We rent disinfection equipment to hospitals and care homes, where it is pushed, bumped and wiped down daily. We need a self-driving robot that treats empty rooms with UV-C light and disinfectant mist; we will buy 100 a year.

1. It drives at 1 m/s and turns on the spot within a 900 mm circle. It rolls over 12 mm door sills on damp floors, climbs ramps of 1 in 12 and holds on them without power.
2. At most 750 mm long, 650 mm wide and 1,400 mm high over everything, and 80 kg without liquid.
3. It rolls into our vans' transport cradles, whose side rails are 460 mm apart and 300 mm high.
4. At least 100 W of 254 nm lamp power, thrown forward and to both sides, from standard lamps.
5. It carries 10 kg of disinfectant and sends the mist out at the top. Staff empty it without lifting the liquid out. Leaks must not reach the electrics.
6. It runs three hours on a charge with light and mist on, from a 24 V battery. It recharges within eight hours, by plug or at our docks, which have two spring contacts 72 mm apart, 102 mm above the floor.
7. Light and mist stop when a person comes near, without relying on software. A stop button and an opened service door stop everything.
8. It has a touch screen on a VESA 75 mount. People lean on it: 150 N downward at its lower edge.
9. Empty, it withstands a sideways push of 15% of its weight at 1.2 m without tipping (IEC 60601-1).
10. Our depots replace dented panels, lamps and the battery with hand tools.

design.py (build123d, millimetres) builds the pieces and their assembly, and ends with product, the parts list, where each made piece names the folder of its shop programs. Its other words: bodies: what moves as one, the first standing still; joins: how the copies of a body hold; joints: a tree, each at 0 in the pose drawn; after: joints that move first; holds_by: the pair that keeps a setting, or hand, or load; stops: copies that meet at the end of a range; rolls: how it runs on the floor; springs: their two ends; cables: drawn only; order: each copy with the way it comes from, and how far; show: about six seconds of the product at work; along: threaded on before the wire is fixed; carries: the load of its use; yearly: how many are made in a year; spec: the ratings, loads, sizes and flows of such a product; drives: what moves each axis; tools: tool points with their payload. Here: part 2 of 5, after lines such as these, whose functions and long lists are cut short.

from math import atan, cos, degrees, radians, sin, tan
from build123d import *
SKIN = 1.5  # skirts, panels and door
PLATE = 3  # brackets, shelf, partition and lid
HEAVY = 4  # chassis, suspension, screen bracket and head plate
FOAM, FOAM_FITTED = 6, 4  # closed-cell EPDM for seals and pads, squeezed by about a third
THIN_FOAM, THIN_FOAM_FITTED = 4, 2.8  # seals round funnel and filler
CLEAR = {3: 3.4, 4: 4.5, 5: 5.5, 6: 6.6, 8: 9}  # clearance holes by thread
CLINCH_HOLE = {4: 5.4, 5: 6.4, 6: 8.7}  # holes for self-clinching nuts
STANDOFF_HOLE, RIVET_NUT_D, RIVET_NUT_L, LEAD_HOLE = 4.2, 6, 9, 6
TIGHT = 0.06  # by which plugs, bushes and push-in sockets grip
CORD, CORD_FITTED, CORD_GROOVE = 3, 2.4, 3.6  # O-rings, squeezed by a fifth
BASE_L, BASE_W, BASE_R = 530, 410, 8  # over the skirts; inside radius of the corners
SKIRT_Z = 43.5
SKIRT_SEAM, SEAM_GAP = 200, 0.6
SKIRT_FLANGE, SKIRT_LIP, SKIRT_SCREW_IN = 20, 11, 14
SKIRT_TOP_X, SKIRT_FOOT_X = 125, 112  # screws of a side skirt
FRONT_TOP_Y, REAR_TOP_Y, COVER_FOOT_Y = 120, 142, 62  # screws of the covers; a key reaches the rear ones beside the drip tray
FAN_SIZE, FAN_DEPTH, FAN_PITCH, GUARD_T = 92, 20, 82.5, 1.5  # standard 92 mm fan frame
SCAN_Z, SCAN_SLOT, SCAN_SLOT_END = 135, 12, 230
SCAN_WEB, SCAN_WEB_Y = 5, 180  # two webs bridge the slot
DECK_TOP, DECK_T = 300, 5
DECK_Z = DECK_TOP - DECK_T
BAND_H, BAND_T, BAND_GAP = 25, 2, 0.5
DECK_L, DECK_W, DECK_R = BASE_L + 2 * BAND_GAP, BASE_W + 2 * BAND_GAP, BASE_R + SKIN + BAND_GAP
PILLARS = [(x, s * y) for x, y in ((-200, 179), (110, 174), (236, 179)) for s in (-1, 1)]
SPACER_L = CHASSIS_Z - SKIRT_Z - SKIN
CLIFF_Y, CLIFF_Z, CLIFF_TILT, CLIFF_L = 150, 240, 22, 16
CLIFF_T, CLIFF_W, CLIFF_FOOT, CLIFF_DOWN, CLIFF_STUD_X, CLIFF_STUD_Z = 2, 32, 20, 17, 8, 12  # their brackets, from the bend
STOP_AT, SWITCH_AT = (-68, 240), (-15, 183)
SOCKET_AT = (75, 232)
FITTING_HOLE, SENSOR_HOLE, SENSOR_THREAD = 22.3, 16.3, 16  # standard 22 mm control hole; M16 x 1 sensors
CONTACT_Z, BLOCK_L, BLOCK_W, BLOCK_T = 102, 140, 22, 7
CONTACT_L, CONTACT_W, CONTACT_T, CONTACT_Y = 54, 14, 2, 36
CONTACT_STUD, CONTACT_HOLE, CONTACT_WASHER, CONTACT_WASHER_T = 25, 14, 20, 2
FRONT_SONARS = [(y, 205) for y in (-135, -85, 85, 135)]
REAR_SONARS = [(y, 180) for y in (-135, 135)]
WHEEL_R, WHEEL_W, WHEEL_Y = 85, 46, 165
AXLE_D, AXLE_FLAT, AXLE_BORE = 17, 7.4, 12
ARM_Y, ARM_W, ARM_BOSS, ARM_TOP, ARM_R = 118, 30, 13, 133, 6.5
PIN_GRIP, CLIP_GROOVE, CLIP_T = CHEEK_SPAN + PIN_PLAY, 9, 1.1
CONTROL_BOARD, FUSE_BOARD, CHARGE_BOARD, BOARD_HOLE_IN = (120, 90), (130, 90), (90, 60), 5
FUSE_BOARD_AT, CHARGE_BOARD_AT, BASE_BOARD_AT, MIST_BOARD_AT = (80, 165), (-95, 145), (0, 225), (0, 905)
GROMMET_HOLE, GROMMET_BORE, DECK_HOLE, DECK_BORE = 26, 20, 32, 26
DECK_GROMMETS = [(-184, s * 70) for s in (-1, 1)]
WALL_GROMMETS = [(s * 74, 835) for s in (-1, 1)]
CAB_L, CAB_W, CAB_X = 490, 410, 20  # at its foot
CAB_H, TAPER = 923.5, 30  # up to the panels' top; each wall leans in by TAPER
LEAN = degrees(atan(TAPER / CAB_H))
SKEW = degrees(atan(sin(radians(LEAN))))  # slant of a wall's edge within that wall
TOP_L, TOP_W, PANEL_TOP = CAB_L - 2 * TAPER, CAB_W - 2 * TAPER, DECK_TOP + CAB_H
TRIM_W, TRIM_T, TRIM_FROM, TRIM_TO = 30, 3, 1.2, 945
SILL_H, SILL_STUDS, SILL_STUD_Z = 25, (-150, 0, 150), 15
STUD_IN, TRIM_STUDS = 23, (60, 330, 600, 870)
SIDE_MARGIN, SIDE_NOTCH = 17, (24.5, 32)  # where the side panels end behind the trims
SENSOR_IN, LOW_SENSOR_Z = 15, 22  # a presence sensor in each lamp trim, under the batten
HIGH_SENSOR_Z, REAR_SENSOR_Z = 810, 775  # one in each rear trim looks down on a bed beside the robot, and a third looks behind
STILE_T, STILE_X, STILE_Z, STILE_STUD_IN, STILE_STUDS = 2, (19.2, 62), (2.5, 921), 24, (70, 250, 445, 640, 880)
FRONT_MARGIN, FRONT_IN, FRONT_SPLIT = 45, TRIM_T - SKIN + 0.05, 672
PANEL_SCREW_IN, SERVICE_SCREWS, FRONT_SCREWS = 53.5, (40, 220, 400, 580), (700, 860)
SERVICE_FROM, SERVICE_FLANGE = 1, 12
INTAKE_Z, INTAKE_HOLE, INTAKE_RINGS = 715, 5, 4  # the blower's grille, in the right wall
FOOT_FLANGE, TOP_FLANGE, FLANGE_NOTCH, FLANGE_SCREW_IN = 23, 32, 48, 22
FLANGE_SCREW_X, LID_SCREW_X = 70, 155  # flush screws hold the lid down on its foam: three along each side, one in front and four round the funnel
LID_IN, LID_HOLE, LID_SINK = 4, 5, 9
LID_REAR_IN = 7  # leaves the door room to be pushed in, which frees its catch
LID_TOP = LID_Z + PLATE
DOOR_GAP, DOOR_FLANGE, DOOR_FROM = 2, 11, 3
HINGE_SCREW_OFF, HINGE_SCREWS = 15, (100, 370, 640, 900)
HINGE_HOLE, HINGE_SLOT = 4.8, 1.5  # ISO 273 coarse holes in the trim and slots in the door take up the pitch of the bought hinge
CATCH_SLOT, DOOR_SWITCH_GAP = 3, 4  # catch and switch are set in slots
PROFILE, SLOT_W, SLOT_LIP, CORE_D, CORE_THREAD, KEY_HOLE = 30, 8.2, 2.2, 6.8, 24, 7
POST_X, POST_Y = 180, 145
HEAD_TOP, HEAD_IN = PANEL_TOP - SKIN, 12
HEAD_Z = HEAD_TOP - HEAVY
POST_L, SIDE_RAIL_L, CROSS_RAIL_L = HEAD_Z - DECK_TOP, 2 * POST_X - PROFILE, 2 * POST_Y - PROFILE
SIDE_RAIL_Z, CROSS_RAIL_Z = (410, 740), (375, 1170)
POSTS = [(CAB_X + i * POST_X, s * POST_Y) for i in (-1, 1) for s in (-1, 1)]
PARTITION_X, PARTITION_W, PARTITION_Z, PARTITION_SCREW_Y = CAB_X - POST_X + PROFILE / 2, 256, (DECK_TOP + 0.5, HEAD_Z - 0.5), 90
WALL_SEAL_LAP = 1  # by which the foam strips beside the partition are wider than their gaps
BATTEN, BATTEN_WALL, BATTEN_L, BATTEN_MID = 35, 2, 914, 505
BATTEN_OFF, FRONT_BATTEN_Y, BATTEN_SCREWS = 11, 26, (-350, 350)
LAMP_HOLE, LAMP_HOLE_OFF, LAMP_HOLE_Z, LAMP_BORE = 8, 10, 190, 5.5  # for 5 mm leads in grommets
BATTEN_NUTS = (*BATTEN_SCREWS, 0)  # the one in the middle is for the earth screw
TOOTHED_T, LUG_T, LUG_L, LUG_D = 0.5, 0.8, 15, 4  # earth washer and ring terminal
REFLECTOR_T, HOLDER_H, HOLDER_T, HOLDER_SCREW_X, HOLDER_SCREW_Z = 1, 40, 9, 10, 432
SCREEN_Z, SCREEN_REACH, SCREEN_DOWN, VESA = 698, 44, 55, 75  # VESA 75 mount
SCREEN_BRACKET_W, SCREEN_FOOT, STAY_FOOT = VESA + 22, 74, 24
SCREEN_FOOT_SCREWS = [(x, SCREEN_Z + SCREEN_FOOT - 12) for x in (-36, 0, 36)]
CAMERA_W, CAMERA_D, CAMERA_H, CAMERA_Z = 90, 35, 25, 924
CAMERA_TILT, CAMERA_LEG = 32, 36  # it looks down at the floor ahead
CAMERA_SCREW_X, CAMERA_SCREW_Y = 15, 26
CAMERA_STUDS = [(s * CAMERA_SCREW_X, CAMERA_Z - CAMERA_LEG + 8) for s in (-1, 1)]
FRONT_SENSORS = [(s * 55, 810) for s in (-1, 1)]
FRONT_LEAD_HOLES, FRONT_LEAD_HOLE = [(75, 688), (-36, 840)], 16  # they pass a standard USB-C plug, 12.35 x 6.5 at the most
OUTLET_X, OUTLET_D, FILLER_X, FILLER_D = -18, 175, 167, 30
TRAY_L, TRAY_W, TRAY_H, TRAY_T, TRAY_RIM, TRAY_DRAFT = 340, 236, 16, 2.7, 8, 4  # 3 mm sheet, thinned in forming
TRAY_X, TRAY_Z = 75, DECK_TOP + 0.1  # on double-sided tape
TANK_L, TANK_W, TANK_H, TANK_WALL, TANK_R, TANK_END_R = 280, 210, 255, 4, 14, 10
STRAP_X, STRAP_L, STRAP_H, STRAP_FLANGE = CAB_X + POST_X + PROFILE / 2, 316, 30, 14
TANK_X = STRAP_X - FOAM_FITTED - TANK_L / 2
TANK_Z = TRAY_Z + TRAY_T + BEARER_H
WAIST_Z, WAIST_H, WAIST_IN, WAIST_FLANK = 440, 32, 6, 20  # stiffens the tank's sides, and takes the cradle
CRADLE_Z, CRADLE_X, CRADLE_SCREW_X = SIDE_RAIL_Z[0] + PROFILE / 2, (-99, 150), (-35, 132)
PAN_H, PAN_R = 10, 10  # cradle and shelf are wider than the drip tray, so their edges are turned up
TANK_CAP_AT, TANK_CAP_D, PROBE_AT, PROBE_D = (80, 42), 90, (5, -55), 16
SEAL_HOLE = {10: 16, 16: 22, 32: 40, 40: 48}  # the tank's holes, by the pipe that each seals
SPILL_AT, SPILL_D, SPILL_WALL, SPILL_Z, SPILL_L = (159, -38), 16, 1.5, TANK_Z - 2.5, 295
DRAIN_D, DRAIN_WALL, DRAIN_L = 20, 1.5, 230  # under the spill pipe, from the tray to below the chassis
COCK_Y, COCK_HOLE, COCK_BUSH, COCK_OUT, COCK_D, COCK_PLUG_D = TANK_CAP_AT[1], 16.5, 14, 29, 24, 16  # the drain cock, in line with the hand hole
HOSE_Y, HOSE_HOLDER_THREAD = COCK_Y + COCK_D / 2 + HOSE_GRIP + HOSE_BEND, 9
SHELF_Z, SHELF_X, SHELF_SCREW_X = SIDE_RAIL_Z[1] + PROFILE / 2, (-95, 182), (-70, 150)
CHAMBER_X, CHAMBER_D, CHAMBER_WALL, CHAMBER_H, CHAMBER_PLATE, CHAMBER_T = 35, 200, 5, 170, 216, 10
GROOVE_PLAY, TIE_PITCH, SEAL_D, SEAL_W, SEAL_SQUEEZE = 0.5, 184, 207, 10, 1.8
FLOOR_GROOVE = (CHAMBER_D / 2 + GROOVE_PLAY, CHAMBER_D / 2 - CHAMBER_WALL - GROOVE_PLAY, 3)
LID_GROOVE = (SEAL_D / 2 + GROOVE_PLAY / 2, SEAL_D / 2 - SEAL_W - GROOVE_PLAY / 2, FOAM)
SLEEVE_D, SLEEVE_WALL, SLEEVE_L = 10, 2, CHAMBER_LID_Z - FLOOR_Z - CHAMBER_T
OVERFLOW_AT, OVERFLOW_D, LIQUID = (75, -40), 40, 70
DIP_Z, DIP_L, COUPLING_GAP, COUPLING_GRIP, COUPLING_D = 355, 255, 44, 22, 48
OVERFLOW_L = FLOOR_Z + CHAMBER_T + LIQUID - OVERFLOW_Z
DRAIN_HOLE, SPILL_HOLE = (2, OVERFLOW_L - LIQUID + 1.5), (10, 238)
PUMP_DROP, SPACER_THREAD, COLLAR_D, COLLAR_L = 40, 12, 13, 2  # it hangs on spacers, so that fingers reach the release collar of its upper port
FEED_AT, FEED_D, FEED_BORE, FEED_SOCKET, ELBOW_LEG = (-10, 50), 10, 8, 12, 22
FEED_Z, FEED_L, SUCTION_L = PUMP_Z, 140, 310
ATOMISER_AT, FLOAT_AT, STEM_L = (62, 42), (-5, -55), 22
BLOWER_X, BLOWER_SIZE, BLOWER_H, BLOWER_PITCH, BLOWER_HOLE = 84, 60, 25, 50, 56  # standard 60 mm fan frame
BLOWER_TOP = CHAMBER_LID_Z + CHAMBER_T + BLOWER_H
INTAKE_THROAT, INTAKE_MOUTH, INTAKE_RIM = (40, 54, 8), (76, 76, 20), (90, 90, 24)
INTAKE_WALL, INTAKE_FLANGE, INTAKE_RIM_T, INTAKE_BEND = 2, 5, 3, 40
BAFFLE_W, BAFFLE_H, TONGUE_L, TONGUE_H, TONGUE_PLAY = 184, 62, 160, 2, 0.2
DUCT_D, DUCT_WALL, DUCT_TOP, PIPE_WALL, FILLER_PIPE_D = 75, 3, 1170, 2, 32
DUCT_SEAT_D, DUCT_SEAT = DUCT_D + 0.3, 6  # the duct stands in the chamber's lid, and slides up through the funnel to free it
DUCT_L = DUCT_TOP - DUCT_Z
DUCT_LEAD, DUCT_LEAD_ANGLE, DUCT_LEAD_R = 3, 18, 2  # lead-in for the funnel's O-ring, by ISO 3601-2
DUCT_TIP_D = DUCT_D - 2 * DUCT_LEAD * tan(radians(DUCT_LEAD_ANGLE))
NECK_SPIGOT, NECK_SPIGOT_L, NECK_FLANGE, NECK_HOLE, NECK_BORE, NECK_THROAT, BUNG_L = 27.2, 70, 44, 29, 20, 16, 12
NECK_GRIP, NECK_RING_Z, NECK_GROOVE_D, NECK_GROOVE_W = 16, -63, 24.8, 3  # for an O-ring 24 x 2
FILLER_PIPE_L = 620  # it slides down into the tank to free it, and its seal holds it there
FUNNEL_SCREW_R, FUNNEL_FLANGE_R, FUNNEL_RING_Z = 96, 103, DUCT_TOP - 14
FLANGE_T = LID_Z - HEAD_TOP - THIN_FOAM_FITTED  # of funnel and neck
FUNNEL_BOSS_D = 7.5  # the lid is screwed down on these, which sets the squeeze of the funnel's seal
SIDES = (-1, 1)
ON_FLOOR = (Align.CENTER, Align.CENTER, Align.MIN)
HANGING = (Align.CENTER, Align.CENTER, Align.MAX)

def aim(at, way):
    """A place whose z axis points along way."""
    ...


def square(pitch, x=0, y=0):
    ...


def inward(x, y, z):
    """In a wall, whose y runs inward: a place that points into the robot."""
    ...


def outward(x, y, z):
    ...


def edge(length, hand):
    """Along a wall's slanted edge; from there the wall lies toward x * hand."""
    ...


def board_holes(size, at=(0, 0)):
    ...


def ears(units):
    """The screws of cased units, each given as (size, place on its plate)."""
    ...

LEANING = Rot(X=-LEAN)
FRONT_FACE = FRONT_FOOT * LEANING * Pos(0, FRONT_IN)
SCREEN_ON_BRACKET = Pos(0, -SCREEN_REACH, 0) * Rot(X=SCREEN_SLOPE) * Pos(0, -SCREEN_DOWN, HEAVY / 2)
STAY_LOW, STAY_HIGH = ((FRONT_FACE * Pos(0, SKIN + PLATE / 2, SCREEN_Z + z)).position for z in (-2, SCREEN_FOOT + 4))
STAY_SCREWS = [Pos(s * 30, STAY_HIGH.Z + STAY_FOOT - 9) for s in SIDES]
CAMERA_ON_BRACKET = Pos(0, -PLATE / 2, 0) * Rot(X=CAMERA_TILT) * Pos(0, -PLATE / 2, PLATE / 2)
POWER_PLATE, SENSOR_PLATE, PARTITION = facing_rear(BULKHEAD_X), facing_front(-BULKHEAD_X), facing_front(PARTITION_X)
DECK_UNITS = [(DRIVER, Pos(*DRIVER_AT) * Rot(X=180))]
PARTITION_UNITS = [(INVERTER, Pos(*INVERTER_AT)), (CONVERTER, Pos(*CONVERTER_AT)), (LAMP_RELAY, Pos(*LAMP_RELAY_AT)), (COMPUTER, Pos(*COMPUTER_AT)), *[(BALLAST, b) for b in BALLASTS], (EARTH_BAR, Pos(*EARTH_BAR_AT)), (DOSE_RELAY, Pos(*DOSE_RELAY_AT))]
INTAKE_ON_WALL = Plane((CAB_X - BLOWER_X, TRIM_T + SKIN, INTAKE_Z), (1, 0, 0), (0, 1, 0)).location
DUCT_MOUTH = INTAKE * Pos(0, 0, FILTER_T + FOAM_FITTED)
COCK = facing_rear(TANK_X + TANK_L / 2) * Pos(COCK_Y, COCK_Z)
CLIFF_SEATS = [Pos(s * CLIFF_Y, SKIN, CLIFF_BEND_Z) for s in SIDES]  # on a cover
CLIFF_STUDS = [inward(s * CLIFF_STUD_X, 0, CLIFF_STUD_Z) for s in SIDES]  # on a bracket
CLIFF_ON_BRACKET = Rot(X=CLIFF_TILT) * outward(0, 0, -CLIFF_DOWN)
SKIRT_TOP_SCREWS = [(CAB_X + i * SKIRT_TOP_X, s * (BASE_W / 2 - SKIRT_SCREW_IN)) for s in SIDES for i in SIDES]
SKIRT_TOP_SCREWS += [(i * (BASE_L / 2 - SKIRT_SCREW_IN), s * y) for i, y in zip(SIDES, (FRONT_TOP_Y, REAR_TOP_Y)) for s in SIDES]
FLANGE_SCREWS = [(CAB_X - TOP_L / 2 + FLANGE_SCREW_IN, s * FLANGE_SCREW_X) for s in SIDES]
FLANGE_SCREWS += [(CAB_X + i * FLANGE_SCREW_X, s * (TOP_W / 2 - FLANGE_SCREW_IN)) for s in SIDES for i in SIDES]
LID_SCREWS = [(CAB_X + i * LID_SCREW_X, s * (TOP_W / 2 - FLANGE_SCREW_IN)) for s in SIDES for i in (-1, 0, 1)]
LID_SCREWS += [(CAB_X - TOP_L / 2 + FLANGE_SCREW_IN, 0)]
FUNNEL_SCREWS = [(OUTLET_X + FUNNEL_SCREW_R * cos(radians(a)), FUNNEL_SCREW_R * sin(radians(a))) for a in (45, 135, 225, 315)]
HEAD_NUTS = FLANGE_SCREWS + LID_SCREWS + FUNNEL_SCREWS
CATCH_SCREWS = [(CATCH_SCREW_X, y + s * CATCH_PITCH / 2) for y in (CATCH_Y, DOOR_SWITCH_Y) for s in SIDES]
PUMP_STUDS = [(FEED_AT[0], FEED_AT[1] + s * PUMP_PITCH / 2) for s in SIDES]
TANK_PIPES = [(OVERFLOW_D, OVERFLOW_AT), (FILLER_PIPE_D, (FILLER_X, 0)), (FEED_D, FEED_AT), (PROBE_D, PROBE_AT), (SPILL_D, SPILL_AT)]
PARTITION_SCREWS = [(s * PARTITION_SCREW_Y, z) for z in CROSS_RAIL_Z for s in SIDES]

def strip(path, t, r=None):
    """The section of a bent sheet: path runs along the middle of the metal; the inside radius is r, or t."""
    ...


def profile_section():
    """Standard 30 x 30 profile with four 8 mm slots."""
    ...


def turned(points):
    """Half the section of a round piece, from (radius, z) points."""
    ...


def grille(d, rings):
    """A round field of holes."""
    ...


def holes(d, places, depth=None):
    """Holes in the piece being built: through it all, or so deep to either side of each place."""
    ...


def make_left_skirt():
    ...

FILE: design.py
def make_right_skirt():
    with BuildPart() as skirt:
        add(mirror(make_left_skirt(), Plane.YZ, mode=Mode.PRIVATE))
    return skirt.part


def cover(top_y, openings, slot=False):
    """The end of the base: it wraps round both corners as far as the seams."""
    x, wrap, bend = (BASE_W - SKIN) / 2, BASE_L / 2 - SKIRT_SEAM - SEAM_GAP / 2, 2 * SKIN
    top, low, foot = DECK_Z - SKIN / 2, SKIRT_Z + SKIN / 2, COVER_FOOT_Y + 12
    with BuildPart() as end:
        extrude(Plane.XY.offset(SKIRT_Z) * strip([(-x, wrap), (-x, SKIN / 2), (x, SKIN / 2), (x, wrap)], SKIN, BASE_R), amount=DECK_Z - bend - SKIRT_Z)
        with Locations((0, 0, SKIRT_Z)):
            Box(2 * foot + 4, 10, bend + 2, align=ON_FLOOR, mode=Mode.SUBTRACT)
        extrude(Plane.YZ * strip([(SKIN / 2, SKIRT_Z + 10), (SKIN / 2, low), (SKIRT_FLANGE + 1, low)], SKIN), amount=foot, both=True)
        extrude(Plane.YZ * strip([(SKIN / 2, DECK_Z - 10), (SKIN / 2, top), (SKIRT_FLANGE, top)], SKIN), amount=top_y + 20, both=True)
        holes(CLINCH_HOLE[4], [(s * top_y, SKIRT_SCREW_IN, top) for s in SIDES], SKIN)
        holes(CLEAR[4], [(s * COVER_FOOT_Y, SKIRT_SCREW_IN, low) for s in SIDES], SKIN)
        for d, spots in [*openings, (SENSOR_HOLE, [(s * CLIFF_Y, CLIFF_Z) for s in SIDES])]:
            holes(d, [inward(y, 0, z) for y, z in spots], 2 * SKIN)
        holes(4, [seat * stud for seat in CLIFF_SEATS for stud in CLIFF_STUDS], 2 * SKIN)
        if slot:
            with BuildSketch(Plane.YZ):
                with Locations((0, SCAN_Z)):
                    RectangleRounded(BASE_L - 2 * SCAN_SLOT_END, SCAN_SLOT, 4)
            extrude(amount=BASE_W, both=True, mode=Mode.SUBTRACT)
            with Locations(*[(s * SCAN_WEB_Y, SKIN / 2, SCAN_Z) for s in SIDES]):
                Box(SCAN_WEB, SKIN, SCAN_SLOT)
    return end.part


def make_front_cover():
    return cover(FRONT_TOP_Y, [(SENSOR_HOLE, FRONT_SONARS)], slot=True)


def make_rear_cover():
    return cover(REAR_TOP_Y, [
        (SENSOR_HOLE, REAR_SONARS), (FITTING_HOLE, [STOP_AT, SWITCH_AT, SOCKET_AT]),
        (CONTACT_HOLE, [(s * CONTACT_Y, CONTACT_Z) for s in SIDES]),
    ])


def make_cliff_bracket():
    """Its foot lies on a cover, and its leg leans away from it and aims the sensor at the floor; its origin is at the bend."""
    tip = (Rot(X=CLIFF_TILT) * Pos(0, CLIFF_T / 2, -CLIFF_DOWN - CLIFF_W / 2)).position
    knee = (CLIFF_T / 2, CLIFF_T / 2 * tan(radians(CLIFF_TILT / 2)))
    with BuildPart() as bracket:
        extrude(Plane.YZ * strip([(CLIFF_T / 2, CLIFF_FOOT), knee, (tip.Y, tip.Z)], CLIFF_T), amount=CLIFF_W / 2, both=True)
        holes(SENSOR_HOLE, [CLIFF_ON_BRACKET], 2 * CLIFF_T)
        holes(CLEAR[4], CLIFF_STUDS, 2 * CLIFF_T)
    return bracket.part


def make_contact_block():
    with BuildPart() as block:
        with BuildSketch():
            RectangleRounded(BLOCK_L, BLOCK_W, 5)
        extrude(amount=BLOCK_T)
        chamfer(block.edges().group_by(Axis.Z)[-1], 1)
        with BuildSketch(Plane.XY.offset(BLOCK_T)):
            with GridLocations(2 * CONTACT_Y, 1, 2, 1):
                RectangleRounded(CONTACT_L + 0.6, CONTACT_W + 0.6, 3.3)
        extrude(amount=-1, mode=Mode.SUBTRACT)
        # Collars keep the studs off the cover
        with GridLocations(2 * CONTACT_Y, 1, 2, 1):
            Cylinder(CONTACT_HOLE / 2 - 0.3, SKIN - 0.2, align=HANGING)
        holes(CLEAR[4], [(s * CONTACT_Y, 0) for s in SIDES])
    return block.part


def make_charging_contact():
    with BuildPart() as contact:
        with BuildSketch():
            RectangleRounded(CONTACT_L, CONTACT_W, 3)
        extrude(amount=CONTACT_T)
        Hole(2)
    return contact.part


def make_deck():
    with BuildPart() as deck:
        with BuildSketch():
            RectangleRounded(DECK_L, DECK_W, DECK_R)
        extrude(amount=DECK_T)
        holes(CLEAR[8], PILLARS + POSTS)
        holes(CLEAR[4], SKIRT_TOP_SCREWS)
        holes(CLINCH_HOLE[4], ears(DECK_UNITS))
        holes(DRAIN_D + 8, [SPILL_AT])
        holes(DECK_HOLE, DECK_GROMMETS)
    return deck.part


def make_band():
    """One half of the black band round the deck."""
    x, y = (DECK_L + BAND_T) / 2, (DECK_W + BAND_T) / 2
    with BuildPart() as band:
        extrude(strip([(-x, -0.2), (-x, -y), (x, -y), (x, -0.2)], BAND_T, DECK_R), amount=BAND_H)
    return band.part


# ================================================================ frame
def profile_bar(length, cross_holes=()):
    """A length of profile with M8 in both ends of its core. Cross holes let a key reach the rails' screws, whose heads lie in the slots."""
    with BuildPart() as bar:
        extrude(profile_section(), amount=length)
        holes(8, [(0, 0, 0), (0, 0, length)], CORE_THREAD)
        if cross_holes:
            holes(KEY_HOLE, cross_holes)
    return bar.part


def post_holes(front):
    return [aim((0, 0, z - DECK_TOP), (1, 0, 0)) for z in SIDE_RAIL_Z] + [inward(0, 0, z - DECK_TOP) for z in CROSS_RAIL_Z if front]


def make_front_post():
    return profile_bar(POST_L, post_holes(True))


def make_rear_post():
    return profile_bar(POST_L, post_holes(False))


def make_side_rail():
    return profile_bar(SIDE_RAIL_L)


def make_cross_rail():
    return profile_bar(CROSS_RAIL_L)


def make_head_plate():
    """Ties the posts' tops; x and y are those of the robot."""
    with BuildPart() as plate:
        with BuildSketch():
            with Locations((CAB_X, 0)):
                RectangleRounded(TOP_L - 2 * HEAD_IN, TOP_W - 2 * HEAD_IN, 10)
            with Locations((OUTLET_X, 0)):
                Circle(OUTLET_D / 2 + 0.5, mode=Mode.SUBTRACT)
            with Locations(*[(135, s * 80) for s in SIDES]):
                RectangleRounded(90, 80, 12, mode=Mode.SUBTRACT)
            with Locations(*CATCH_SCREWS):
                SlotCenterToCenter(CATCH_SLOT, CLEAR[4], mode=Mode.SUBTRACT)
        extrude(amount=HEAVY)
        holes(NECK_HOLE, [(FILLER_X, 0)])
        holes(CLEAR[8], POSTS)
        holes(CLINCH_HOLE[4], HEAD_NUTS)
    return plate.part


def make_partition():
    """Parts the dry front from the wet rear. Its face is z = 0, and y is the height above the floor."""
    with BuildPart() as partition:
        with BuildSketch(Plane.XY.offset(-PLATE)):
            with Locations((0, sum(PARTITION_Z) / 2)):
                RectangleRounded(PARTITION_W, PARTITION_Z[1] - PARTITION_Z[0], 5)
        extrude(amount=PLATE)
        holes(CLEAR[5], PARTITION_SCREWS)
        holes(CLINCH_HOLE[4], ears(PARTITION_UNITS) + STAY_SCREWS)
        holes(STANDOFF_HOLE, board_holes(CONTROL_BOARD, MIST_BOARD_AT))
        holes(GROMMET_HOLE, WALL_GROMMETS)
    return partition.part


def make_wall_seal():
    """A foam strip on the back of a front post, which shuts the gap from the partition to the side wall; x runs from the robot's middle, and y is the height above the floor."""
    low = DECK_TOP + SKIN
    wall = lambda z: CAB_W / 2 - TRIM_T - SKIN + WALL_SEAL_LAP - (z - DECK_TOP) * tan(radians(LEAN))
    with BuildPart() as seal:
        with BuildSketch():
            Polygon((PARTITION_W / 2, low), (wall(low), low), (wall(HEAD_Z), HEAD_Z), (PARTITION_W / 2, HEAD_Z), align=None)
            # Notches for the side rails
            with Locations(*[(POST_Y - PROFILE / 2, z) for z in SIDE_RAIL_Z]):
                Rectangle(2 * PROFILE, PROFILE, mode=Mode.SUBTRACT)
        extrude(amount=FOAM / 2, both=True)
    return seal.part


def pan_body(ends, inset):
    """The outside (inset 0) of a plate with turned-up edges that lies on the side rails, or the room in it; ends are its x."""
    with BuildPart() as body:
        with BuildSketch(Plane.XY.offset(inset)):
            with Locations((sum(ends) / 2, 0)):
                RectangleRounded(ends[1] - ends[0] - 2 * inset, 2 * POST_Y + PROFILE - 2 * inset, PAN_R - inset)
        extrude(amount=PAN_H - inset)
        fillet(body.edges().group_by(Axis.Z)[0], 2 * PLATE - inset)
    return body.part


def make_shelf():
    """Carries the mist chamber, and the pump under it. Drips leave it only over the tank; x and y are those of the robot."""
    with BuildPart() as shelf:
        add(pan_body(SHELF_X, 0))
        add(pan_body(SHELF_X, PLATE), mode=Mode.SUBTRACT)
        # The filler pipe leaves with the tank, through this notch
        with BuildSketch():
            with Locations((SHELF_X[1], 0)):
                SlotCenterToCenter(2 * (SHELF_X[1] - FILLER_X), FILLER_PIPE_D + 2)
        extrude(amount=PAN_H, mode=Mode.SUBTRACT)
        holes(CLEAR[5], [(x, s * POST_Y) for x in SHELF_SCREW_X for s in SIDES])
        holes(CLINCH_HOLE[5], square(TIE_PITCH, CHAMBER_X))
        holes(OVERFLOW_D + 14, [OVERFLOW_AT])
        holes(36, [ATOMISER_AT, FLOAT_AT])
        holes(FEED_D + 6, [FEED_AT])
        holes(4, PUMP_STUDS)
    return shelf.part


# ================================================================ cabinet skin
def leaning_sheet(length, margin, inset, start, foot=None):
    """A leaning panel from the height start up to its flange on the head plate, about the foot of its wall; foot is the reach of a lower flange."""
    slope = tan(radians(LEAN))
    middle = (inset + SKIN / 2) / cos(radians(LEAN))
    top, half = CAB_H - SKIN / 2, length / 2 - margin
    with BuildPart() as panel:
        path = [(middle + start * slope, start), (middle + top * slope, top), (TAPER + TOP_FLANGE, top)]
        extrude(Plane.YZ * strip([(foot, start), *path] if foot else path, SKIN), amount=half, both=True)
        with BuildSketch(Plane.XZ):
            Polygon((-half, 0), (half, 0), (half, 5), (half - TAPER, CAB_H - 5), (half - TAPER, CAB_H), (TAPER - half, CAB_H), (TAPER - half, CAB_H - 5), (-half, 5), align=None)
        extrude(amount=-100, mode=Mode.INTERSECT)
    return panel.part


def flange_holes(*along):
    """In a wall's top flange: one in the middle, and pairs to either side of it."""
    return [(x, TAPER + FLANGE_SCREW_IN, CAB_H - SKIN / 2) for x in [0] + [i * x for x in along for i in SIDES]]


def wall_studs():
    """The studs of a side wall's two trims and of its sill."""
    return [edge(CAB_L, hand) * inward(hand * STUD_IN, 0, z) for hand in (1, -1) for z in TRIM_STUDS] + [inward(x, 0, SILL_STUD_Z) for x in SILL_STUDS]

def panel_screws(heights):
    """Along both edges of the front, on its face and pointing inward."""
    return [edge(CAB_W, hand) * inward(hand * PANEL_SCREW_IN, 0, z) for hand in SIDES for z in heights]


def side_panel(hand):
    """hand is that of its rear edge."""
    with BuildPart() as panel:
        add(leaning_sheet(CAB_L, SIDE_MARGIN, TRIM_T, SKIN / 2, FOOT_FLANGE))
        # Notches in the flanges clear the screws of posts and pillars
        for z, step in ((SKIN / 2, 0), (CAB_H - SKIN / 2, TAPER)):
            with Locations(*[(i * (CAB_L / 2 - step), step + 13 + 20, z) for i in SIDES]):
                Box(2 * FLANGE_NOTCH, 40, 2 * SKIN, mode=Mode.SUBTRACT)
        # The lower corners clear a presence sensor
        with Locations(*[LEANING * Pos(i * CAB_L / 2, 0) for i in SIDES]):
            Box(2 * SIDE_NOTCH[0], 2 * FOOT_FLANGE, 2 * SIDE_NOTCH[1], mode=Mode.SUBTRACT)
        # So does a notch high in the rear edge
        with Locations(LEANING * edge(CAB_L, hand) * Pos(0, 0, HIGH_SENSOR_Z)):
            Box(2 * SIDE_NOTCH[0], 2 * FOOT_FLANGE, SENSOR_THREAD + 4, mode=Mode.SUBTRACT)
        holes(CLEAR[4], [LEANING * stud for stud in wall_studs()], 2 * TRIM_T)
        # The foot drops over the heads of two deck screws
        holes(7.4, [(i * SKIRT_TOP_X, SKIRT_SCREW_IN, SKIN / 2) for i in SIDES], SKIN)
        holes(CLEAR[4], flange_holes(FLANGE_SCREW_X, LID_SCREW_X), SKIN)
    return panel.part


def make_side_panel():
    return side_panel(-1)


def make_intake_panel():
    """The right side's panel, with the grille through which the blower draws."""
    vent = LEANING * INTAKE_ON_WALL
    with BuildPart() as panel:
        add(side_panel(1))
        extrude(vent * grille(INTAKE_HOLE, INTAKE_RINGS), amount=2 * SKIN, both=True, mode=Mode.SUBTRACT)
        holes(4, [vent * Pos(*p) for p in square(FAN_PITCH)], 2 * SKIN)
    return panel.part


def make_front_panel():
    """The upper part of the front, with screen, camera and two sensors."""
    face = LEANING * Pos(0, FRONT_IN)
    with BuildPart() as panel:
        add(leaning_sheet(CAB_W, FRONT_MARGIN, FRONT_IN, FRONT_SPLIT * cos(radians(LEAN))))
        for d, spots in ((CLEAR[4], SCREEN_FOOT_SCREWS + CAMERA_STUDS), (SENSOR_HOLE, FRONT_SENSORS), (FRONT_LEAD_HOLE, FRONT_LEAD_HOLES)):
            holes(d, [face * inward(x, 0, z) for x, z in spots], 2 * SKIN)
        holes(CLEAR[4], [face * screw for screw in panel_screws(FRONT_SCREWS)], 2 * SKIN)
        holes(CLEAR[4], flange_holes(FLANGE_SCREW_X), SKIN)
    return panel.part


def make_service_panel():
    """The lower part of the front; it shuts the electrics off from the room's fog. Their heat leaves through the partition and the aluminium walls."""
    bend, top = 2 * SKIN, FRONT_SPLIT - SEAM_GAP
    half = lambda margin, z: CAB_W / 2 - margin / cos(radians(SKEW)) - z * tan(radians(SKEW))
    low, high = [(half(FRONT_MARGIN, z), z) for z in (SERVICE_FROM + bend + 1, top - bend - 1)]
    with BuildPart() as panel:
        with BuildSketch(Plane.XZ):
            Polygon((-low[0], low[1]), low, high, (-high[0], high[1]), align=None)
        extrude(amount=-SKIN)
        # Flanges between the stiles stiffen both ends
        for z, toward in ((SERVICE_FROM + SKIN / 2, 1), (top - SKIN / 2, -1)):
            extrude(Plane.YZ * strip([(SKIN / 2, z + toward * 10), (SKIN / 2, z), (SERVICE_FLANGE, z)], SKIN), amount=half(STILE_X[1] + 2, z), both=True)
        holes(CLEAR[4], panel_screws(SERVICE_SCREWS), 2 * SKIN)
    return panel.part


def make_front_stile():
    """A flat strip; x runs from the cabinet's corner, and y up along it."""
    with BuildPart() as stile:
        with BuildSketch():
            with Locations((sum(STILE_X) / 2, sum(STILE_Z) / 2)):
                RectangleRounded(STILE_X[1] - STILE_X[0], STILE_Z[1] - STILE_Z[0], 2)
            # Bays for the grommets of the lamp leads
            with Locations(*[(FRONT_BATTEN_Y - LAMP_HOLE_OFF, BATTEN_MID + i * LAMP_HOLE_Z) for i in SIDES]):
                Circle(LAMP_HOLE / 2 + 3, mode=Mode.SUBTRACT)
        extrude(amount=STILE_T)
        holes(CLEAR[4], [(STILE_STUD_IN, z) for z in STILE_STUDS])
        holes(CLINCH_HOLE[4], [(PANEL_SCREW_IN, z) for z in SERVICE_SCREWS + FRONT_SCREWS])
    return stile.part


def trim_holes(hand, lamps=False, hinge=False, latch=False):
    """A trim's holes by diameter, on its outer faces and pointing inward."""
    side = lambda x, zs: [inward(hand * x, 0, z) for z in zs]
    end = lambda y, zs: [aim((0, y, z), (hand, 0, 0)) for z in zs]
    drilled = {4: side(STUD_IN, TRIM_STUDS), SENSOR_THREAD: side(SENSOR_IN, [LOW_SENSOR_Z if lamps else HIGH_SENSOR_Z])}
    if lamps:
        for d, off, zs in ((CLEAR[4], BATTEN_OFF, [BATTEN_MID + z for z in BATTEN_NUTS]), (LAMP_HOLE, LAMP_HOLE_OFF, [BATTEN_MID + i * LAMP_HOLE_Z for i in SIDES])):
            drilled[d] = side(off, zs) + end(FRONT_BATTEN_Y - off, zs)
        drilled[4] += end(STILE_STUD_IN, STILE_STUDS)
    if latch:
        drilled[SENSOR_THREAD] += end(SENSOR_IN, [REAR_SENSOR_Z])
    if hinge:
        drilled[HINGE_HOLE] = end(TRIM_W + DOOR_GAP / 2 - HINGE_SCREW_OFF, HINGE_SCREWS)
    return drilled


def corner_trim(hand, **uses):
    """Stock angle 30 x 30 x 3, with its heel on the z axis."""
    with BuildPart() as trim:
        with BuildSketch(Plane.XY.offset(TRIM_FROM)):
            with Locations((hand * TRIM_W / 2, TRIM_T / 2)):
                Rectangle(TRIM_W, TRIM_T)
            with Locations((hand * TRIM_T / 2, TRIM_W / 2)):
                Rectangle(TRIM_T, TRIM_W)
        extrude(amount=TRIM_TO - TRIM_FROM)
        for d, places in trim_holes(hand, **uses).items():
            holes(d, places, TRIM_T + 1)
    return trim.part


def make_left_lamp_trim():
    return corner_trim(1, lamps=True)


def make_right_lamp_trim():
    return corner_trim(-1, lamps=True)


def make_latch_trim():
    return corner_trim(-1, latch=True)


def make_hinge_trim():
    return corner_trim(1, hinge=True)


def make_sill():
    low, high = (CAB_L / 2 - TRIM_W - 0.2 - z * tan(radians(SKEW)) for z in (0, SILL_H))
    with BuildPart() as sill:
        with BuildSketch(Plane.XZ):
            Polygon((-low, 0.2), (low, 0.2), (high, SILL_H), (-high, SILL_H), align=None)
        extrude(amount=-TRIM_T)
        holes(4, [inward(x, 0, SILL_STUD_Z) for x in SILL_STUDS])
    return sill.part


def make_door():
    side, bend = TRIM_W + DOOR_GAP, 2 * SKIN
    low, high = (CAB_W / 2 - (side + bend) / cos(radians(SKEW)) - z * tan(radians(SKEW)) for z in (DOOR_FROM, TRIM_TO - 1))
    with BuildPart() as door:
        with BuildSketch(Plane.XZ) as leaf:
            Polygon((-low, DOOR_FROM), (low, DOOR_FROM), (high, TRIM_TO - 1), (-high, TRIM_TO - 1), align=None)
            fillet(leaf.vertices(), 2.5)
        extrude(amount=-SKIN)
        for hand in SIDES:
            flange = strip([(hand * (side + 10), SKIN / 2), (hand * (side + SKIN / 2), SKIN / 2), (hand * (side + SKIN / 2), DOOR_FLANGE)], SKIN)
            extrude(edge(CAB_W, hand) * Pos(0, 0, DOOR_FROM + 3) * flange, amount=HEAD_Z - DECK_TOP - DOOR_FROM - 8)
        # The top screw's round hole sets the door's height; the others are slots along the hinge
        hinge_edge, off = edge(CAB_W, -1), -TRIM_W - DOOR_GAP / 2 - HINGE_SCREW_OFF
        holes(CLEAR[4], [hinge_edge * inward(off, 0, HINGE_SCREWS[-1])], 2 * SKIN)
        with BuildSketch(Plane(hinge_edge * Plane.XZ.location)):
            with Locations(*[(off, z) for z in HINGE_SCREWS[:-1]]):
                SlotCenterToCenter(HINGE_SLOT, CLEAR[4], rotation=90)
        extrude(amount=-SKIN, mode=Mode.SUBTRACT)
    return door.part


def make_lid():
    with BuildPart() as lid:
        with BuildSketch():
            with Locations(((LID_IN - LID_REAR_IN) / 2, 0)):
                RectangleRounded(TOP_L - LID_IN - LID_REAR_IN, TOP_W - 2 * LID_IN, 2)
        extrude(amount=PLATE)
        holes(OUTLET_D + 1, [(OUTLET_X - CAB_X, 0)])
        holes(FILLER_D + 0.6, [(FILLER_X - CAB_X, 0)])
        with Locations(*[(x - CAB_X, y, PLATE) for x, y in LID_SCREWS + FUNNEL_SCREWS]):
            CounterSinkHole(LID_HOLE / 2, LID_SINK / 2, counter_sink_angle=90)
    return lid.part


def make_lid_gasket():
    """A foam strip along three sides of the lid; spacers in its holes set the squeeze."""
    with BuildPart() as gasket:
        with BuildSketch():
            with Locations(((LID_IN - LID_REAR_IN) / 2, 0)):
                Rectangle(TOP_L - LID_IN - LID_REAR_IN - 1, TOP_W - 2 * LID_IN - 1)
            with Locations((20, 0)):
                RectangleRounded(TOP_L - 2 * TOP_FLANGE + 40, TOP_W - 2 * TOP_FLANGE, 4, mode=Mode.SUBTRACT)
            with Locations(*[(x - CAB_X, y) for x, y in POSTS]):
                Circle(11, mode=Mode.SUBTRACT)
        extrude(amount=FOAM)
        holes(9, [(x - CAB_X, y) for x, y in FLANGE_SCREWS + LID_SCREWS])
    return gasket.part


# ================================================================ lamps and front fittings
def batten_holes():
    """A batten's holes as (diameter, places), pointing into it. Its back is y = 0, and the tube is on the -y side."""
    return [
        (RIVET_NUT_D, [outward(BATTEN_OFF, 0, z) for z in BATTEN_NUTS]),
        (2.3, [inward(s * HOLDER_SCREW_X, -BATTEN, i * HOLDER_SCREW_Z) for i in SIDES for s in SIDES]),
        (LAMP_HOLE, [outward(LAMP_HOLE_OFF, 0, i * LAMP_HOLE_Z) for i in SIDES] + [inward(0, -BATTEN, i * HOLDER_SCREW_Z) for i in SIDES]),
    ]


def make_batten():
    with BuildPart() as batten:
        with BuildSketch():
            with Locations((0, -BATTEN / 2)):
                Rectangle(BATTEN, BATTEN)
                Rectangle(BATTEN - 2 * BATTEN_WALL, BATTEN - 2 * BATTEN_WALL, mode=Mode.SUBTRACT)
        extrude(amount=BATTEN_L / 2, both=True)
        for d, places in batten_holes():
            holes(d, places, BATTEN_WALL + 1)
    return batten.part


def make_reflector():
    with BuildPart() as reflector:
        with BuildSketch():
            RectangleRounded(BATTEN - 1, BATTEN_L - 1, 2)
        extrude(amount=REFLECTOR_T)
        holes(CLEAR[3], [(s * HOLDER_SCREW_X, i * HOLDER_SCREW_Z) for i in SIDES for s in SIDES])
        holes(LAMP_HOLE + 2.5, [(0, i * HOLDER_SCREW_Z) for i in SIDES])
    return reflector.part


def make_screen_bracket():
    """Its origin is on the front panel, level with the arm."""
    tip = (SCREEN_ON_BRACKET * Pos(0, -VESA / 2 - 10, -HEAVY / 2)).position
    with BuildPart() as bracket:
        extrude(Plane.YZ * strip([(-HEAVY / 2, SCREEN_FOOT), (-HEAVY / 2, 0), (-SCREEN_REACH, 0), (tip.Y, tip.Z)], HEAVY), amount=SCREEN_BRACKET_W / 2, both=True)
        holes(CLEAR[4], [SCREEN_ON_BRACKET * Pos(*p) for p in square(VESA)], 2 * HEAVY)
        holes(CLEAR[4], [inward(x, 0, z - SCREEN_Z) for x, z in SCREEN_FOOT_SCREWS], 2 * HEAVY)
    return bracket.part


def make_screen_stay():
    """Leads a hand's weight on the screen past the thin front panel into the partition; it is built where it stands."""
    foot = PARTITION_X - PLATE / 2
    path = [(PARTITION_X, STAY_LOW.Z), (STAY_LOW.X, STAY_LOW.Z), (STAY_HIGH.X, STAY_HIGH.Z), (foot, STAY_HIGH.Z), (foot, STAY_HIGH.Z + STAY_FOOT)]
    with BuildPart() as stay:
        extrude(Plane.XZ * strip(path, PLATE), amount=SCREEN_BRACKET_W / 2, both=True)
        holes(CLINCH_HOLE[4], [FRONT_FACE * inward(x, SKIN, z) for x, z in SCREEN_FOOT_SCREWS], 2 * PLATE)
        holes(CLEAR[4], [PARTITION * screw for screw in STAY_SCREWS], 2 * PLATE)
    return stay.part


def make_camera_bracket():
    """Its origin is on the front panel, level with the bend."""
    tip = (CAMERA_ON_BRACKET * Pos(0, 2 - CAMERA_D, -PLATE / 2)).position
    with BuildPart() as bracket:
        extrude(Plane.YZ * strip([(-PLATE / 2, -CAMERA_LEG), (-PLATE / 2, 0), (tip.Y, tip.Z)], PLATE), amount=CAMERA_SCREW_X + 10, both=True)
        holes(CLEAR[3], [CAMERA_ON_BRACKET * Pos(s * CAMERA_SCREW_X, -CAMERA_SCREW_Y) for s in SIDES], 2 * PLATE)
        holes(4, [inward(x, 0, z - CAMERA_Z) for x, z in CAMERA_STUDS], 2 * PLATE)
    return bracket.part


# ================================================================ mist
TRAY_DRAIN = (SPILL_AT[0] - TRAY_X, SPILL_AT[1])


def tray_body(inset):
    """The tray's outside (inset 0) or the room in it, rising to the top of the rim."""
    with BuildPart() as body:
        with BuildSketch(Plane.XY.offset(inset)):
            RectangleRounded(TRAY_L - 2 * inset, TRAY_W - 2 * inset, 18 - inset)
        extrude(amount=TRAY_H - inset, taper=-TRAY_DRAFT)
        fillet(body.edges().group_by(Axis.Z)[0], 6 - inset)
    return body.part


def make_drip_tray():
    with BuildPart() as tray:
        add(tray_body(0))
        with Locations((0, 0, TRAY_H)):
            Box(TRAY_L + 2 * TRAY_RIM, TRAY_W + 2 * TRAY_RIM, TRAY_T, align=HANGING)
        under_rim = tray.faces().filter_by(Axis.Z).sort_by(Axis.Z)[1]
        fillet(under_rim.inner_wires()[0].edges(), 1)
        add(tray_body(TRAY_T), mode=Mode.SUBTRACT)
        holes(DRAIN_D + 0.2, [TRAY_DRAIN])
    return tray.part


def tank_body(inset):
    """The tank's outside (inset 0) or the room in it."""
    side, waist = TANK_W / 2, WAIST_Z - TANK_Z
    half = [
        (side, 0), (side, waist - WAIST_H / 2 - WAIST_FLANK), (side - WAIST_IN, waist - WAIST_H / 2),
        (side - WAIST_IN, waist + WAIST_H / 2), (side, waist + WAIST_H / 2 + WAIST_FLANK), (side, TANK_H),
    ]
    with BuildPart() as body:
        with BuildSketch(Plane.YZ.offset(TANK_X)) as section:
            Polygon(*half, *[(-y, z) for y, z in half[::-1]], align=None)
            fillet(section.vertices(), TANK_R)
            if inset:
                offset(amount=-inset)
        extrude(amount=TANK_L / 2 - inset, both=True)
        ends = body.edges().group_by(Axis.X)
        fillet(ends[0] + ends[-1], TANK_END_R - inset)
    return body.part


TANK_OPENINGS = [(SEAL_HOLE[d], *at) for d, at in TANK_PIPES] + [(TANK_CAP_D, *TANK_CAP_AT)]


def make_tank():
    """Holds 10 litres, and 12 up to the spill pipe's holes, so that the chamber can run back into it; x and y are those of the robot."""
    with BuildPart() as tank:
        add(tank_body(0))
        add(tank_body(TANK_WALL), mode=Mode.SUBTRACT)
        for d, x, y in TANK_OPENINGS:
            holes(d, [(x, y, TANK_H)], 2 * TANK_WALL)
        holes(SEAL_HOLE[SPILL_D], [SPILL_AT], 2 * TANK_WALL)
        holes(COCK_HOLE, [Pos(0, 0, -TANK_Z) * COCK], 2 * TANK_WALL)
    return tank.part


def make_tank_cradle():
    """A fork on the lower rails. The tank slides into it by its waist, and so can't lift; x and y are those of the robot."""
    front, side = TANK_X - TANK_L / 2, TANK_W / 2 - WAIST_IN + 1
    half = [(front, -side), (CRADLE_X[1] - 20, -side), (CRADLE_X[1] + 20, -side - 16)]
    with BuildPart() as cradle:
        add(pan_body(CRADLE_X, 0))
        add(pan_body(CRADLE_X, PLATE), mode=Mode.SUBTRACT)
        # The tank's way in, whose plain edges let drips run down the tank
        with BuildSketch() as plan:
            Polygon(*half, *[(x, -y) for x, y in half[::-1]], align=None)
            fillet(plan.vertices(), 5)
        extrude(amount=PAN_H, mode=Mode.SUBTRACT)
        holes(CLEAR[5], [(x, s * POST_Y) for x in CRADLE_SCREW_X for s in SIDES])
    return cradle.part


def make_tank_strap():
    """A channel across the rear posts, whose pad presses the tank into the cradle."""
    y = (STRAP_H - SKIN) / 2
    with BuildPart() as strap:
        extrude(Plane.YZ * strip([(-y, STRAP_FLANGE), (-y, SKIN / 2), (y, SKIN / 2), (y, STRAP_FLANGE)], SKIN), amount=STRAP_L / 2, both=True)
        holes(CLEAR[5], [(s * POST_Y, 0) for s in SIDES])
        holes(CLEAR[4], [(HOSE_Y, 0)])
    return strap.part


def chamber_plate(groove_z, groove, openings):
    """Floor or lid of the mist chamber, with a groove for the wall or its seal; openings are placed as in the robot."""
    outer, inner, depth = groove
    with BuildPart() as plate:
        with BuildSketch():
            RectangleRounded(CHAMBER_PLATE, CHAMBER_PLATE, 12)
        extrude(amount=CHAMBER_T)
        with BuildSketch(Plane.XY.offset(groove_z)):
            Circle(outer)
            Circle(inner, mode=Mode.SUBTRACT)
        extrude(amount=depth, mode=Mode.SUBTRACT)
        holes(CLEAR[5], square(TIE_PITCH))
        for d, x, y in openings:
            holes(d, [(x - CHAMBER_X, y)])
    return plate.part


FLOOR_OPENINGS = [(OVERFLOW_D + 0.2, *OVERFLOW_AT), (SENSOR_HOLE, *ATOMISER_AT), (SENSOR_HOLE, *FLOAT_AT)]
LID_OPENINGS = [(DUCT_D - 2 * DUCT_WALL, OUTLET_X, 0), (BLOWER_HOLE, BLOWER_X, 0)]


def make_chamber_floor():
    return chamber_plate(CHAMBER_T - FLOOR_GROOVE[2], FLOOR_GROOVE, FLOOR_OPENINGS + [(FEED_D + 0.2, *FEED_AT)])


def make_chamber_lid():
    with BuildPart() as lid:
        add(chamber_plate(0, LID_GROOVE, LID_OPENINGS + [(4, x, y) for x, y in square(BLOWER_PITCH, BLOWER_X)]))
        holes(DUCT_SEAT_D, [(OUTLET_X - CHAMBER_X, 0, CHAMBER_T)], DUCT_SEAT)
        # A groove takes the baffle's tongue
        with BuildSketch():
            SlotCenterToCenter(TONGUE_L, PLATE + TONGUE_PLAY, rotation=90)
        extrude(amount=TONGUE_H + 0.5, mode=Mode.SUBTRACT)
    return lid.part


def pipe(d, wall, length):
    with BuildPart() as tube:
        Cylinder(d / 2, length, align=ON_FLOOR)
        Hole(d / 2 - wall)
    return tube.part


def make_chamber_wall():
    return pipe(CHAMBER_D, CHAMBER_WALL, CHAMBER_H)


def make_chamber_seal():
    return pipe(SEAL_D, SEAL_W, FOAM)


def make_tie_sleeve():
    """Stops the chamber's lid where its seal is squeezed enough."""
    return pipe(SLEEVE_D, SLEEVE_WALL, SLEEVE_L)


def make_overflow_pipe():
    """Its rim holds the level in the chamber; the small hole empties the chamber once the pump stops."""
    with BuildPart() as drilled:
        add(pipe(OVERFLOW_D, PIPE_WALL, OVERFLOW_L))
        holes(DRAIN_HOLE[0], [inward(0, -OVERFLOW_D / 2, DRAIN_HOLE[1])], OVERFLOW_D / 2)
    return drilled.part


def make_dip_pipe():
    """Leads the chamber's overflow back under the level in the tank."""
    return pipe(OVERFLOW_D, PIPE_WALL, DIP_L)


def make_spill_pipe():
    """Stands through the tank. Its cross hole vents the tank, and lets what is filled in past the level probe's warning run off."""
    with BuildPart() as drilled:
        add(pipe(SPILL_D, SPILL_WALL, SPILL_L))
        holes(SPILL_HOLE[0], [inward(0, 0, SPILL_HOLE[1])], SPILL_D)
    return drilled.part


def make_drain_pipe():
    """Leads all that reaches the tray out under the robot, past the electrics."""
    return pipe(DRAIN_D, DRAIN_WALL, DRAIN_L)


def make_suction_tube():
    return pipe(FEED_D, (FEED_D - FEED_BORE) / 2, SUCTION_L)


def make_feed_tube():
    return pipe(FEED_D, (FEED_D - FEED_BORE) / 2, FEED_L)


def make_mist_duct():
    """Both ends have a rounded lead-in, so that either passes the O-ring without cutting it."""
    r, tip, bore = DUCT_D / 2, DUCT_TIP_D / 2, DUCT_D / 2 - DUCT_WALL
    with BuildPart() as duct:
        with BuildSketch(Plane.XZ) as wall:
            Polygon((bore, 0), (tip, 0), (r, DUCT_LEAD), (r, DUCT_L - DUCT_LEAD), (tip, DUCT_L), (bore, DUCT_L), align=None)
            fillet(wall.vertices().group_by(Axis.X)[-1], DUCT_LEAD_R)
        revolve(axis=Axis.Z)
    return duct.part


def make_filler_pipe():
    return pipe(FILLER_PIPE_D, PIPE_WALL, FILLER_PIPE_L)


def make_baffle():
    with BuildPart() as baffle:
        with BuildSketch() as plan:
            Rectangle(BAFFLE_W, BAFFLE_H, align=(Align.CENTER, Align.MAX))
            fillet(plan.vertices().group_by(Axis.Y)[0], 10)
            Rectangle(TONGUE_L, TONGUE_H, align=(Align.CENTER, Align.MIN))
        extrude(amount=PLATE / 2, both=True)
    return baffle.part


def intake_section(size, inset=0):
    with BuildSketch() as section:
        RectangleRounded(size[0] - 2 * inset, size[1] - 2 * inset, size[2] - inset)
    return section.sketch


MOUTH_ON_DUCT = Pos(-BLOWER_X, 0, -BLOWER_TOP) * DUCT_MOUTH


def intake_body(inset):
    """The intake duct's outside (inset 0) or the room in it: an elbow over the blower, which then flares toward the filter."""
    throat = intake_section(INTAKE_THROAT, inset)
    knee = Plane((0, INTAKE_BEND, INTAKE_FLANGE + INTAKE_BEND), (-1, 0, 0), (0, -1, 0))
    with BuildPart() as body:
        extrude(throat, amount=INTAKE_FLANGE)
        revolve(Pos(0, 0, INTAKE_FLANGE) * throat, Axis((0, INTAKE_BEND, INTAKE_FLANGE), (-1, 0, 0)), 90)
        loft([knee * throat, MOUTH_ON_DUCT * intake_section(INTAKE_MOUTH, inset)], ruled=True)
    return body.part


def make_intake_duct():
    """Leads room air from the filter in the right wall straight to the blower."""
    with BuildPart() as duct:
        with BuildSketch():
            RectangleRounded(BLOWER_SIZE, BLOWER_SIZE, 5)
        extrude(amount=INTAKE_FLANGE)
        holes(CLEAR[4], square(BLOWER_PITCH))
        add(intake_body(0))
        extrude(MOUTH_ON_DUCT * intake_section(INTAKE_RIM), amount=INTAKE_RIM_T)
        add(intake_body(INTAKE_WALL), mode=Mode.SUBTRACT)
    return duct.part


def make_intake_seal():
    """Sticks to the intake duct's rim, and presses on the filter's frame."""
    with BuildPart() as seal:
        with BuildSketch():
            add(intake_section(INTAKE_RIM))
            add(intake_section(INTAKE_MOUTH, INTAKE_WALL), mode=Mode.SUBTRACT)
        extrude(amount=-FOAM)
    return seal.part


def make_outlet_funnel():
    """Its origin is on the head plate. The duct slides in its bore, in an O-ring."""
    rim, top, socket = OUTLET_D / 2, LID_TOP - HEAD_TOP, DUCT_D / 2 + 0.3
    throat, ring = DUCT_TOP - HEAD_TOP, FUNNEL_RING_Z - HEAD_TOP
    groove, wall, half = DUCT_D / 2 + CORD_FITTED, DUCT_D / 2 + 5.5, CORD_GROOVE / 2
    with BuildPart() as funnel:
        revolve(turned([
            (rim - 2, top), (rim, top), (rim, FLANGE_T), (FUNNEL_FLANGE_R, FLANGE_T), (FUNNEL_FLANGE_R, 0), (rim, 0), (rim, -7), (wall, throat + 4), (wall, throat - 26),
            (socket + 1.5, throat - 26), (socket, throat - 23), (socket, ring - half), (groove, ring - half), (groove, ring + half), (socket, ring + half),
            (socket, throat + 3), (rim - 2, -5),
        ]), Axis.Z)
        with Locations(*[(x - OUTLET_X, y, FLANGE_T) for x, y in FUNNEL_SCREWS]):
            Cylinder(FUNNEL_BOSS_D / 2, THIN_FOAM_FITTED, align=ON_FLOOR)
        holes(CLEAR[4], [(x - OUTLET_X, y) for x, y in FUNNEL_SCREWS])
    return funnel.part


def make_filler_neck():
    """Its origin is on the head plate. The bung stands on the shoulder in its bore."""
    top = LID_TOP - HEAD_TOP
    with BuildPart() as neck:
        Cylinder(NECK_SPIGOT / 2, NECK_SPIGOT_L, align=HANGING)
        chamfer(neck.edges().sort_by(Axis.Z)[0], 1)
        Cylinder(NECK_FLANGE / 2, FLANGE_T, align=ON_FLOOR)
        Cylinder(FILLER_D / 2, top, align=ON_FLOOR)
        with Locations((0, 0, NECK_RING_Z)):
            Cylinder(NECK_SPIGOT, NECK_GROOVE_W, mode=Mode.SUBTRACT)
            Cylinder(NECK_GROOVE_D / 2, NECK_GROOVE_W)
        Hole(NECK_THROAT / 2)
        holes(NECK_BORE, [(0, 0, top)], BUNG_L)
    return neck.part

def make_funnel_seal():
    """Lies between the funnel's flange and the lid, and keeps spills on the lid out of the cabinet."""
    with BuildPart() as seal:
        add(pipe(2 * FUNNEL_FLANGE_R + 2, FUNNEL_FLANGE_R + 1 - OUTLET_D / 2, THIN_FOAM))
        holes(8, [(x - OUTLET_X, y) for x, y in FUNNEL_SCREWS])
    return seal.part


def make_neck_seal():
    return pipe(NECK_FLANGE, (NECK_FLANGE - FILLER_D) / 2, THIN_FOAM)


# ================================================================ bought: fasteners
def hex_socket(across, top, depth):
    extrude(Plane.XY.offset(top) * hexagon(across), amount=-depth, mode=Mode.SUBTRACT)


def hexagon(across):
    with BuildSketch() as sketch:
        RegularPolygon(across / 2, 6, major_radius=False)
    return sketch.sketch


def shank(d, length):
    return [(d / 2, -length + 0.1 * d), (0.4 * d, -length), (0, -length)]


def cap_screw(d, length):
    head, key = {3: (5.5, 2.5), 4: (7, 3), 5: (8.5, 4), 6: (10, 5)}[d]
    with BuildPart() as screw:
        revolve(turned([(0, d), (0.45 * head, d), (head / 2, 0.9 * d), (head / 2, 0), (d / 2, 0), *shank(d, length)]), Axis.Z)
        hex_socket(key, d, 0.55 * d)
    return screw.part


def button_screw(d, length):
    head, key = {3: (5.7, 2), 4: (7.6, 2.5), 5: (9.5, 3), 6: (10.5, 4), 8: (14, 5)}[d]
    high = 0.55 * d
    with BuildPart() as screw:
        revolve(turned([(0, high), (0.23 * head, high), (0.45 * head, 0.4 * high), (head / 2, 0.15 * high), (head / 2, 0), (d / 2, 0), *shank(d, length)]), Axis.Z)
        hex_socket(key, high, 0.6 * high)
    return screw.part


def hex_screw(d, length, across, high):
    with BuildPart() as screw:
        extrude(hexagon(across), amount=high)
        revolve(turned([(0, 0), (d / 2, 0), *shank(d, length)]), Axis.Z)
    return screw.part


def sunk_screw(d, length):
    with BuildPart() as screw:
        revolve(turned([(0, 0), (1.12 * d, 0), (d / 2, -0.62 * d), *shank(d, length)]), Axis.Z)
        hex_socket(0.625 * d, 0, 0.45 * d)
    return screw.part


def tapping_screw(d, length):
    with BuildPart() as screw:
        revolve(turned([(0, 0.83 * d), (0.64 * d, 0.83 * d), (0.94 * d, 0.48 * d), (0.94 * d, 0), (d / 2, 0), (d / 2, 0.8 * d - length), (0.1 * d, -length), (0, -length)]), Axis.Z)
    return screw.part


def nut(d, across, high):
    with BuildPart() as part:
        extrude(hexagon(across), amount=high)
        Hole(d / 2)
    return part.part


def lock_nut(d):
    """With a nylon insert."""
    across, flats, high = {4: (7, 3.2, 5), 5: (8, 4.7, 6.2)}[d]
    with BuildPart() as part:
        extrude(hexagon(across), amount=flats)
        Cylinder(0.45 * across, high, align=ON_FLOOR)
        Hole(d / 2)
    return part.part


def rod(d, length, align=ON_FLOOR):
    with BuildPart() as part:
        Cylinder(d / 2, length, align=align)
        chamfer(part.edges().filter_by(GeomType.CIRCLE), 0.1 * d)
    return part.part


def ring(points):
    with BuildPart() as part:
        revolve(turned(points), Axis.Z)
    return part.part


def washer(bore, d, t):
    return pipe(d, (d - bore) / 2, t)


def make_lead_bush():
    """Lines the hole for a floor light's lead; its flange lies on z = 0."""
    r = (LEAD_HOLE + TIGHT) / 2
    return ring([(2.2, 0.8), (3.8, 0.8), (3.8, 0), (r, 0), (r, -3.9), (2.2, -3.9)])


def clinch_nut(d):
    body, high = {4: (7.9, 2), 5: (8.7, 2), 6: (11, 4)}[d]
    return ring([(d / 2, -0.9), (CLINCH_HOLE[d] / 2, -0.9), (CLINCH_HOLE[d] / 2, 0), (body / 2, 0), (body / 2, high), (d / 2, high)])


def make_earth_lug():
    """Ring terminal; its wire leaves along y."""
    with BuildPart() as lug:
        with BuildSketch():
            Circle(4)
            Rectangle(3, LUG_L - 4, align=(Align.CENTER, Align.MIN))
        extrude(amount=LUG_T)
        with Locations(inward(0, LUG_L, LUG_D / 2 + 0.1)):
            Cylinder(LUG_D / 2, 8, align=HANGING)
        Hole(2.15)
    return lug.part


def make_skirt_spacer():
    """Hexagon spacer, M4 male above and female below."""
    with BuildPart() as spacer:
        extrude(hexagon(7), amount=-SPACER_L)
        Cylinder(2, 6, align=ON_FLOOR)
        holes(4, [(0, 0, -SPACER_L)], 10)
    return spacer.part


def make_pump_spacer():
    """Hexagon spacer, M4 female at both ends."""
    with BuildPart() as spacer:
        extrude(hexagon(7), amount=PUMP_DROP)
        holes(4, [(0, 0, 0), (0, 0, PUMP_DROP)], SPACER_THREAD)
    return spacer.part


def make_slot_nut():
    """For the 8 mm slot; its origin is on the profile's face, and it slides along x."""
    half = [(3.8, -0.5), (3.8, -SLOT_LIP), (7.8, -SLOT_LIP), (7.8, -4.8), (4.6, -8)]
    with BuildPart() as part:
        with BuildSketch(Plane.YZ):
            Polygon(*(half + [(-y, z) for y, z in half[::-1]])[::-1], align=None)
        extrude(amount=9, both=True)
        Hole(2.5)
    return part.part


def make_clip():
    with BuildPart() as clip:
        with BuildSketch():
            Circle(9.25)
            Circle(CLIP_GROOVE / 2, mode=Mode.SUBTRACT)
            Polygon((0, 3.9), (0, -3.9), (3, -3.9), (10, -4), (10, 4), (3, 3.9), align=None, mode=Mode.SUBTRACT)
        extrude(amount=CLIP_T)
    return clip.part


def grommet(t, hole=GROMMET_HOLE, bore=GROMMET_BORE, lip_t=1.5, face_lip=1):
    """For a plate that lies from z = -t to 0."""
    r, lip = hole / 2, hole / 2 + 1
    return ring([(bore / 2, lip_t), (r + face_lip, lip_t), (r + face_lip, 0), (r, 0), (r, -t), (lip, -t), (lip, -t - lip_t), (bore / 2, -t - lip_t)])


# ================================================================ bought: hub motor, z inboard along the axle
BEARING_Z = (-22, 12)  # two 6003 bearings, 17 x 35 x 10
AXLE_END = WHEEL_Y - ARM_Y + ARM_W / 2 + 2


def make_motor_axle():
    """The hollow axle, with the stator's carrier and a flat for the cap."""
    arm = WHEEL_Y - ARM_Y
    with BuildPart() as axle:
        revolve(turned([
            (0, -22), (8.5, -22), (8.5, -12), (11, -12), (11, 3), (32.5, 3), (32.5, -11), (34, -11), (34, 11), (32.5, 11), (32.5, 6), (11, 6), (11, 12), (8.5, 12), (8.5, 27),
            (11, 27), (11, arm - ARM_W / 2), (AXLE_D / 2, arm - ARM_W / 2), (AXLE_D / 2, AXLE_END), (AXLE_BORE / 2, AXLE_END), (AXLE_BORE / 2, 0), (0, 0),
        ]), Axis.Z)
        with Locations((0, -AXLE_FLAT - 5, arm)):
            Box(20, 10, ARM_W - 3.8, mode=Mode.SUBTRACT)
    return axle.part
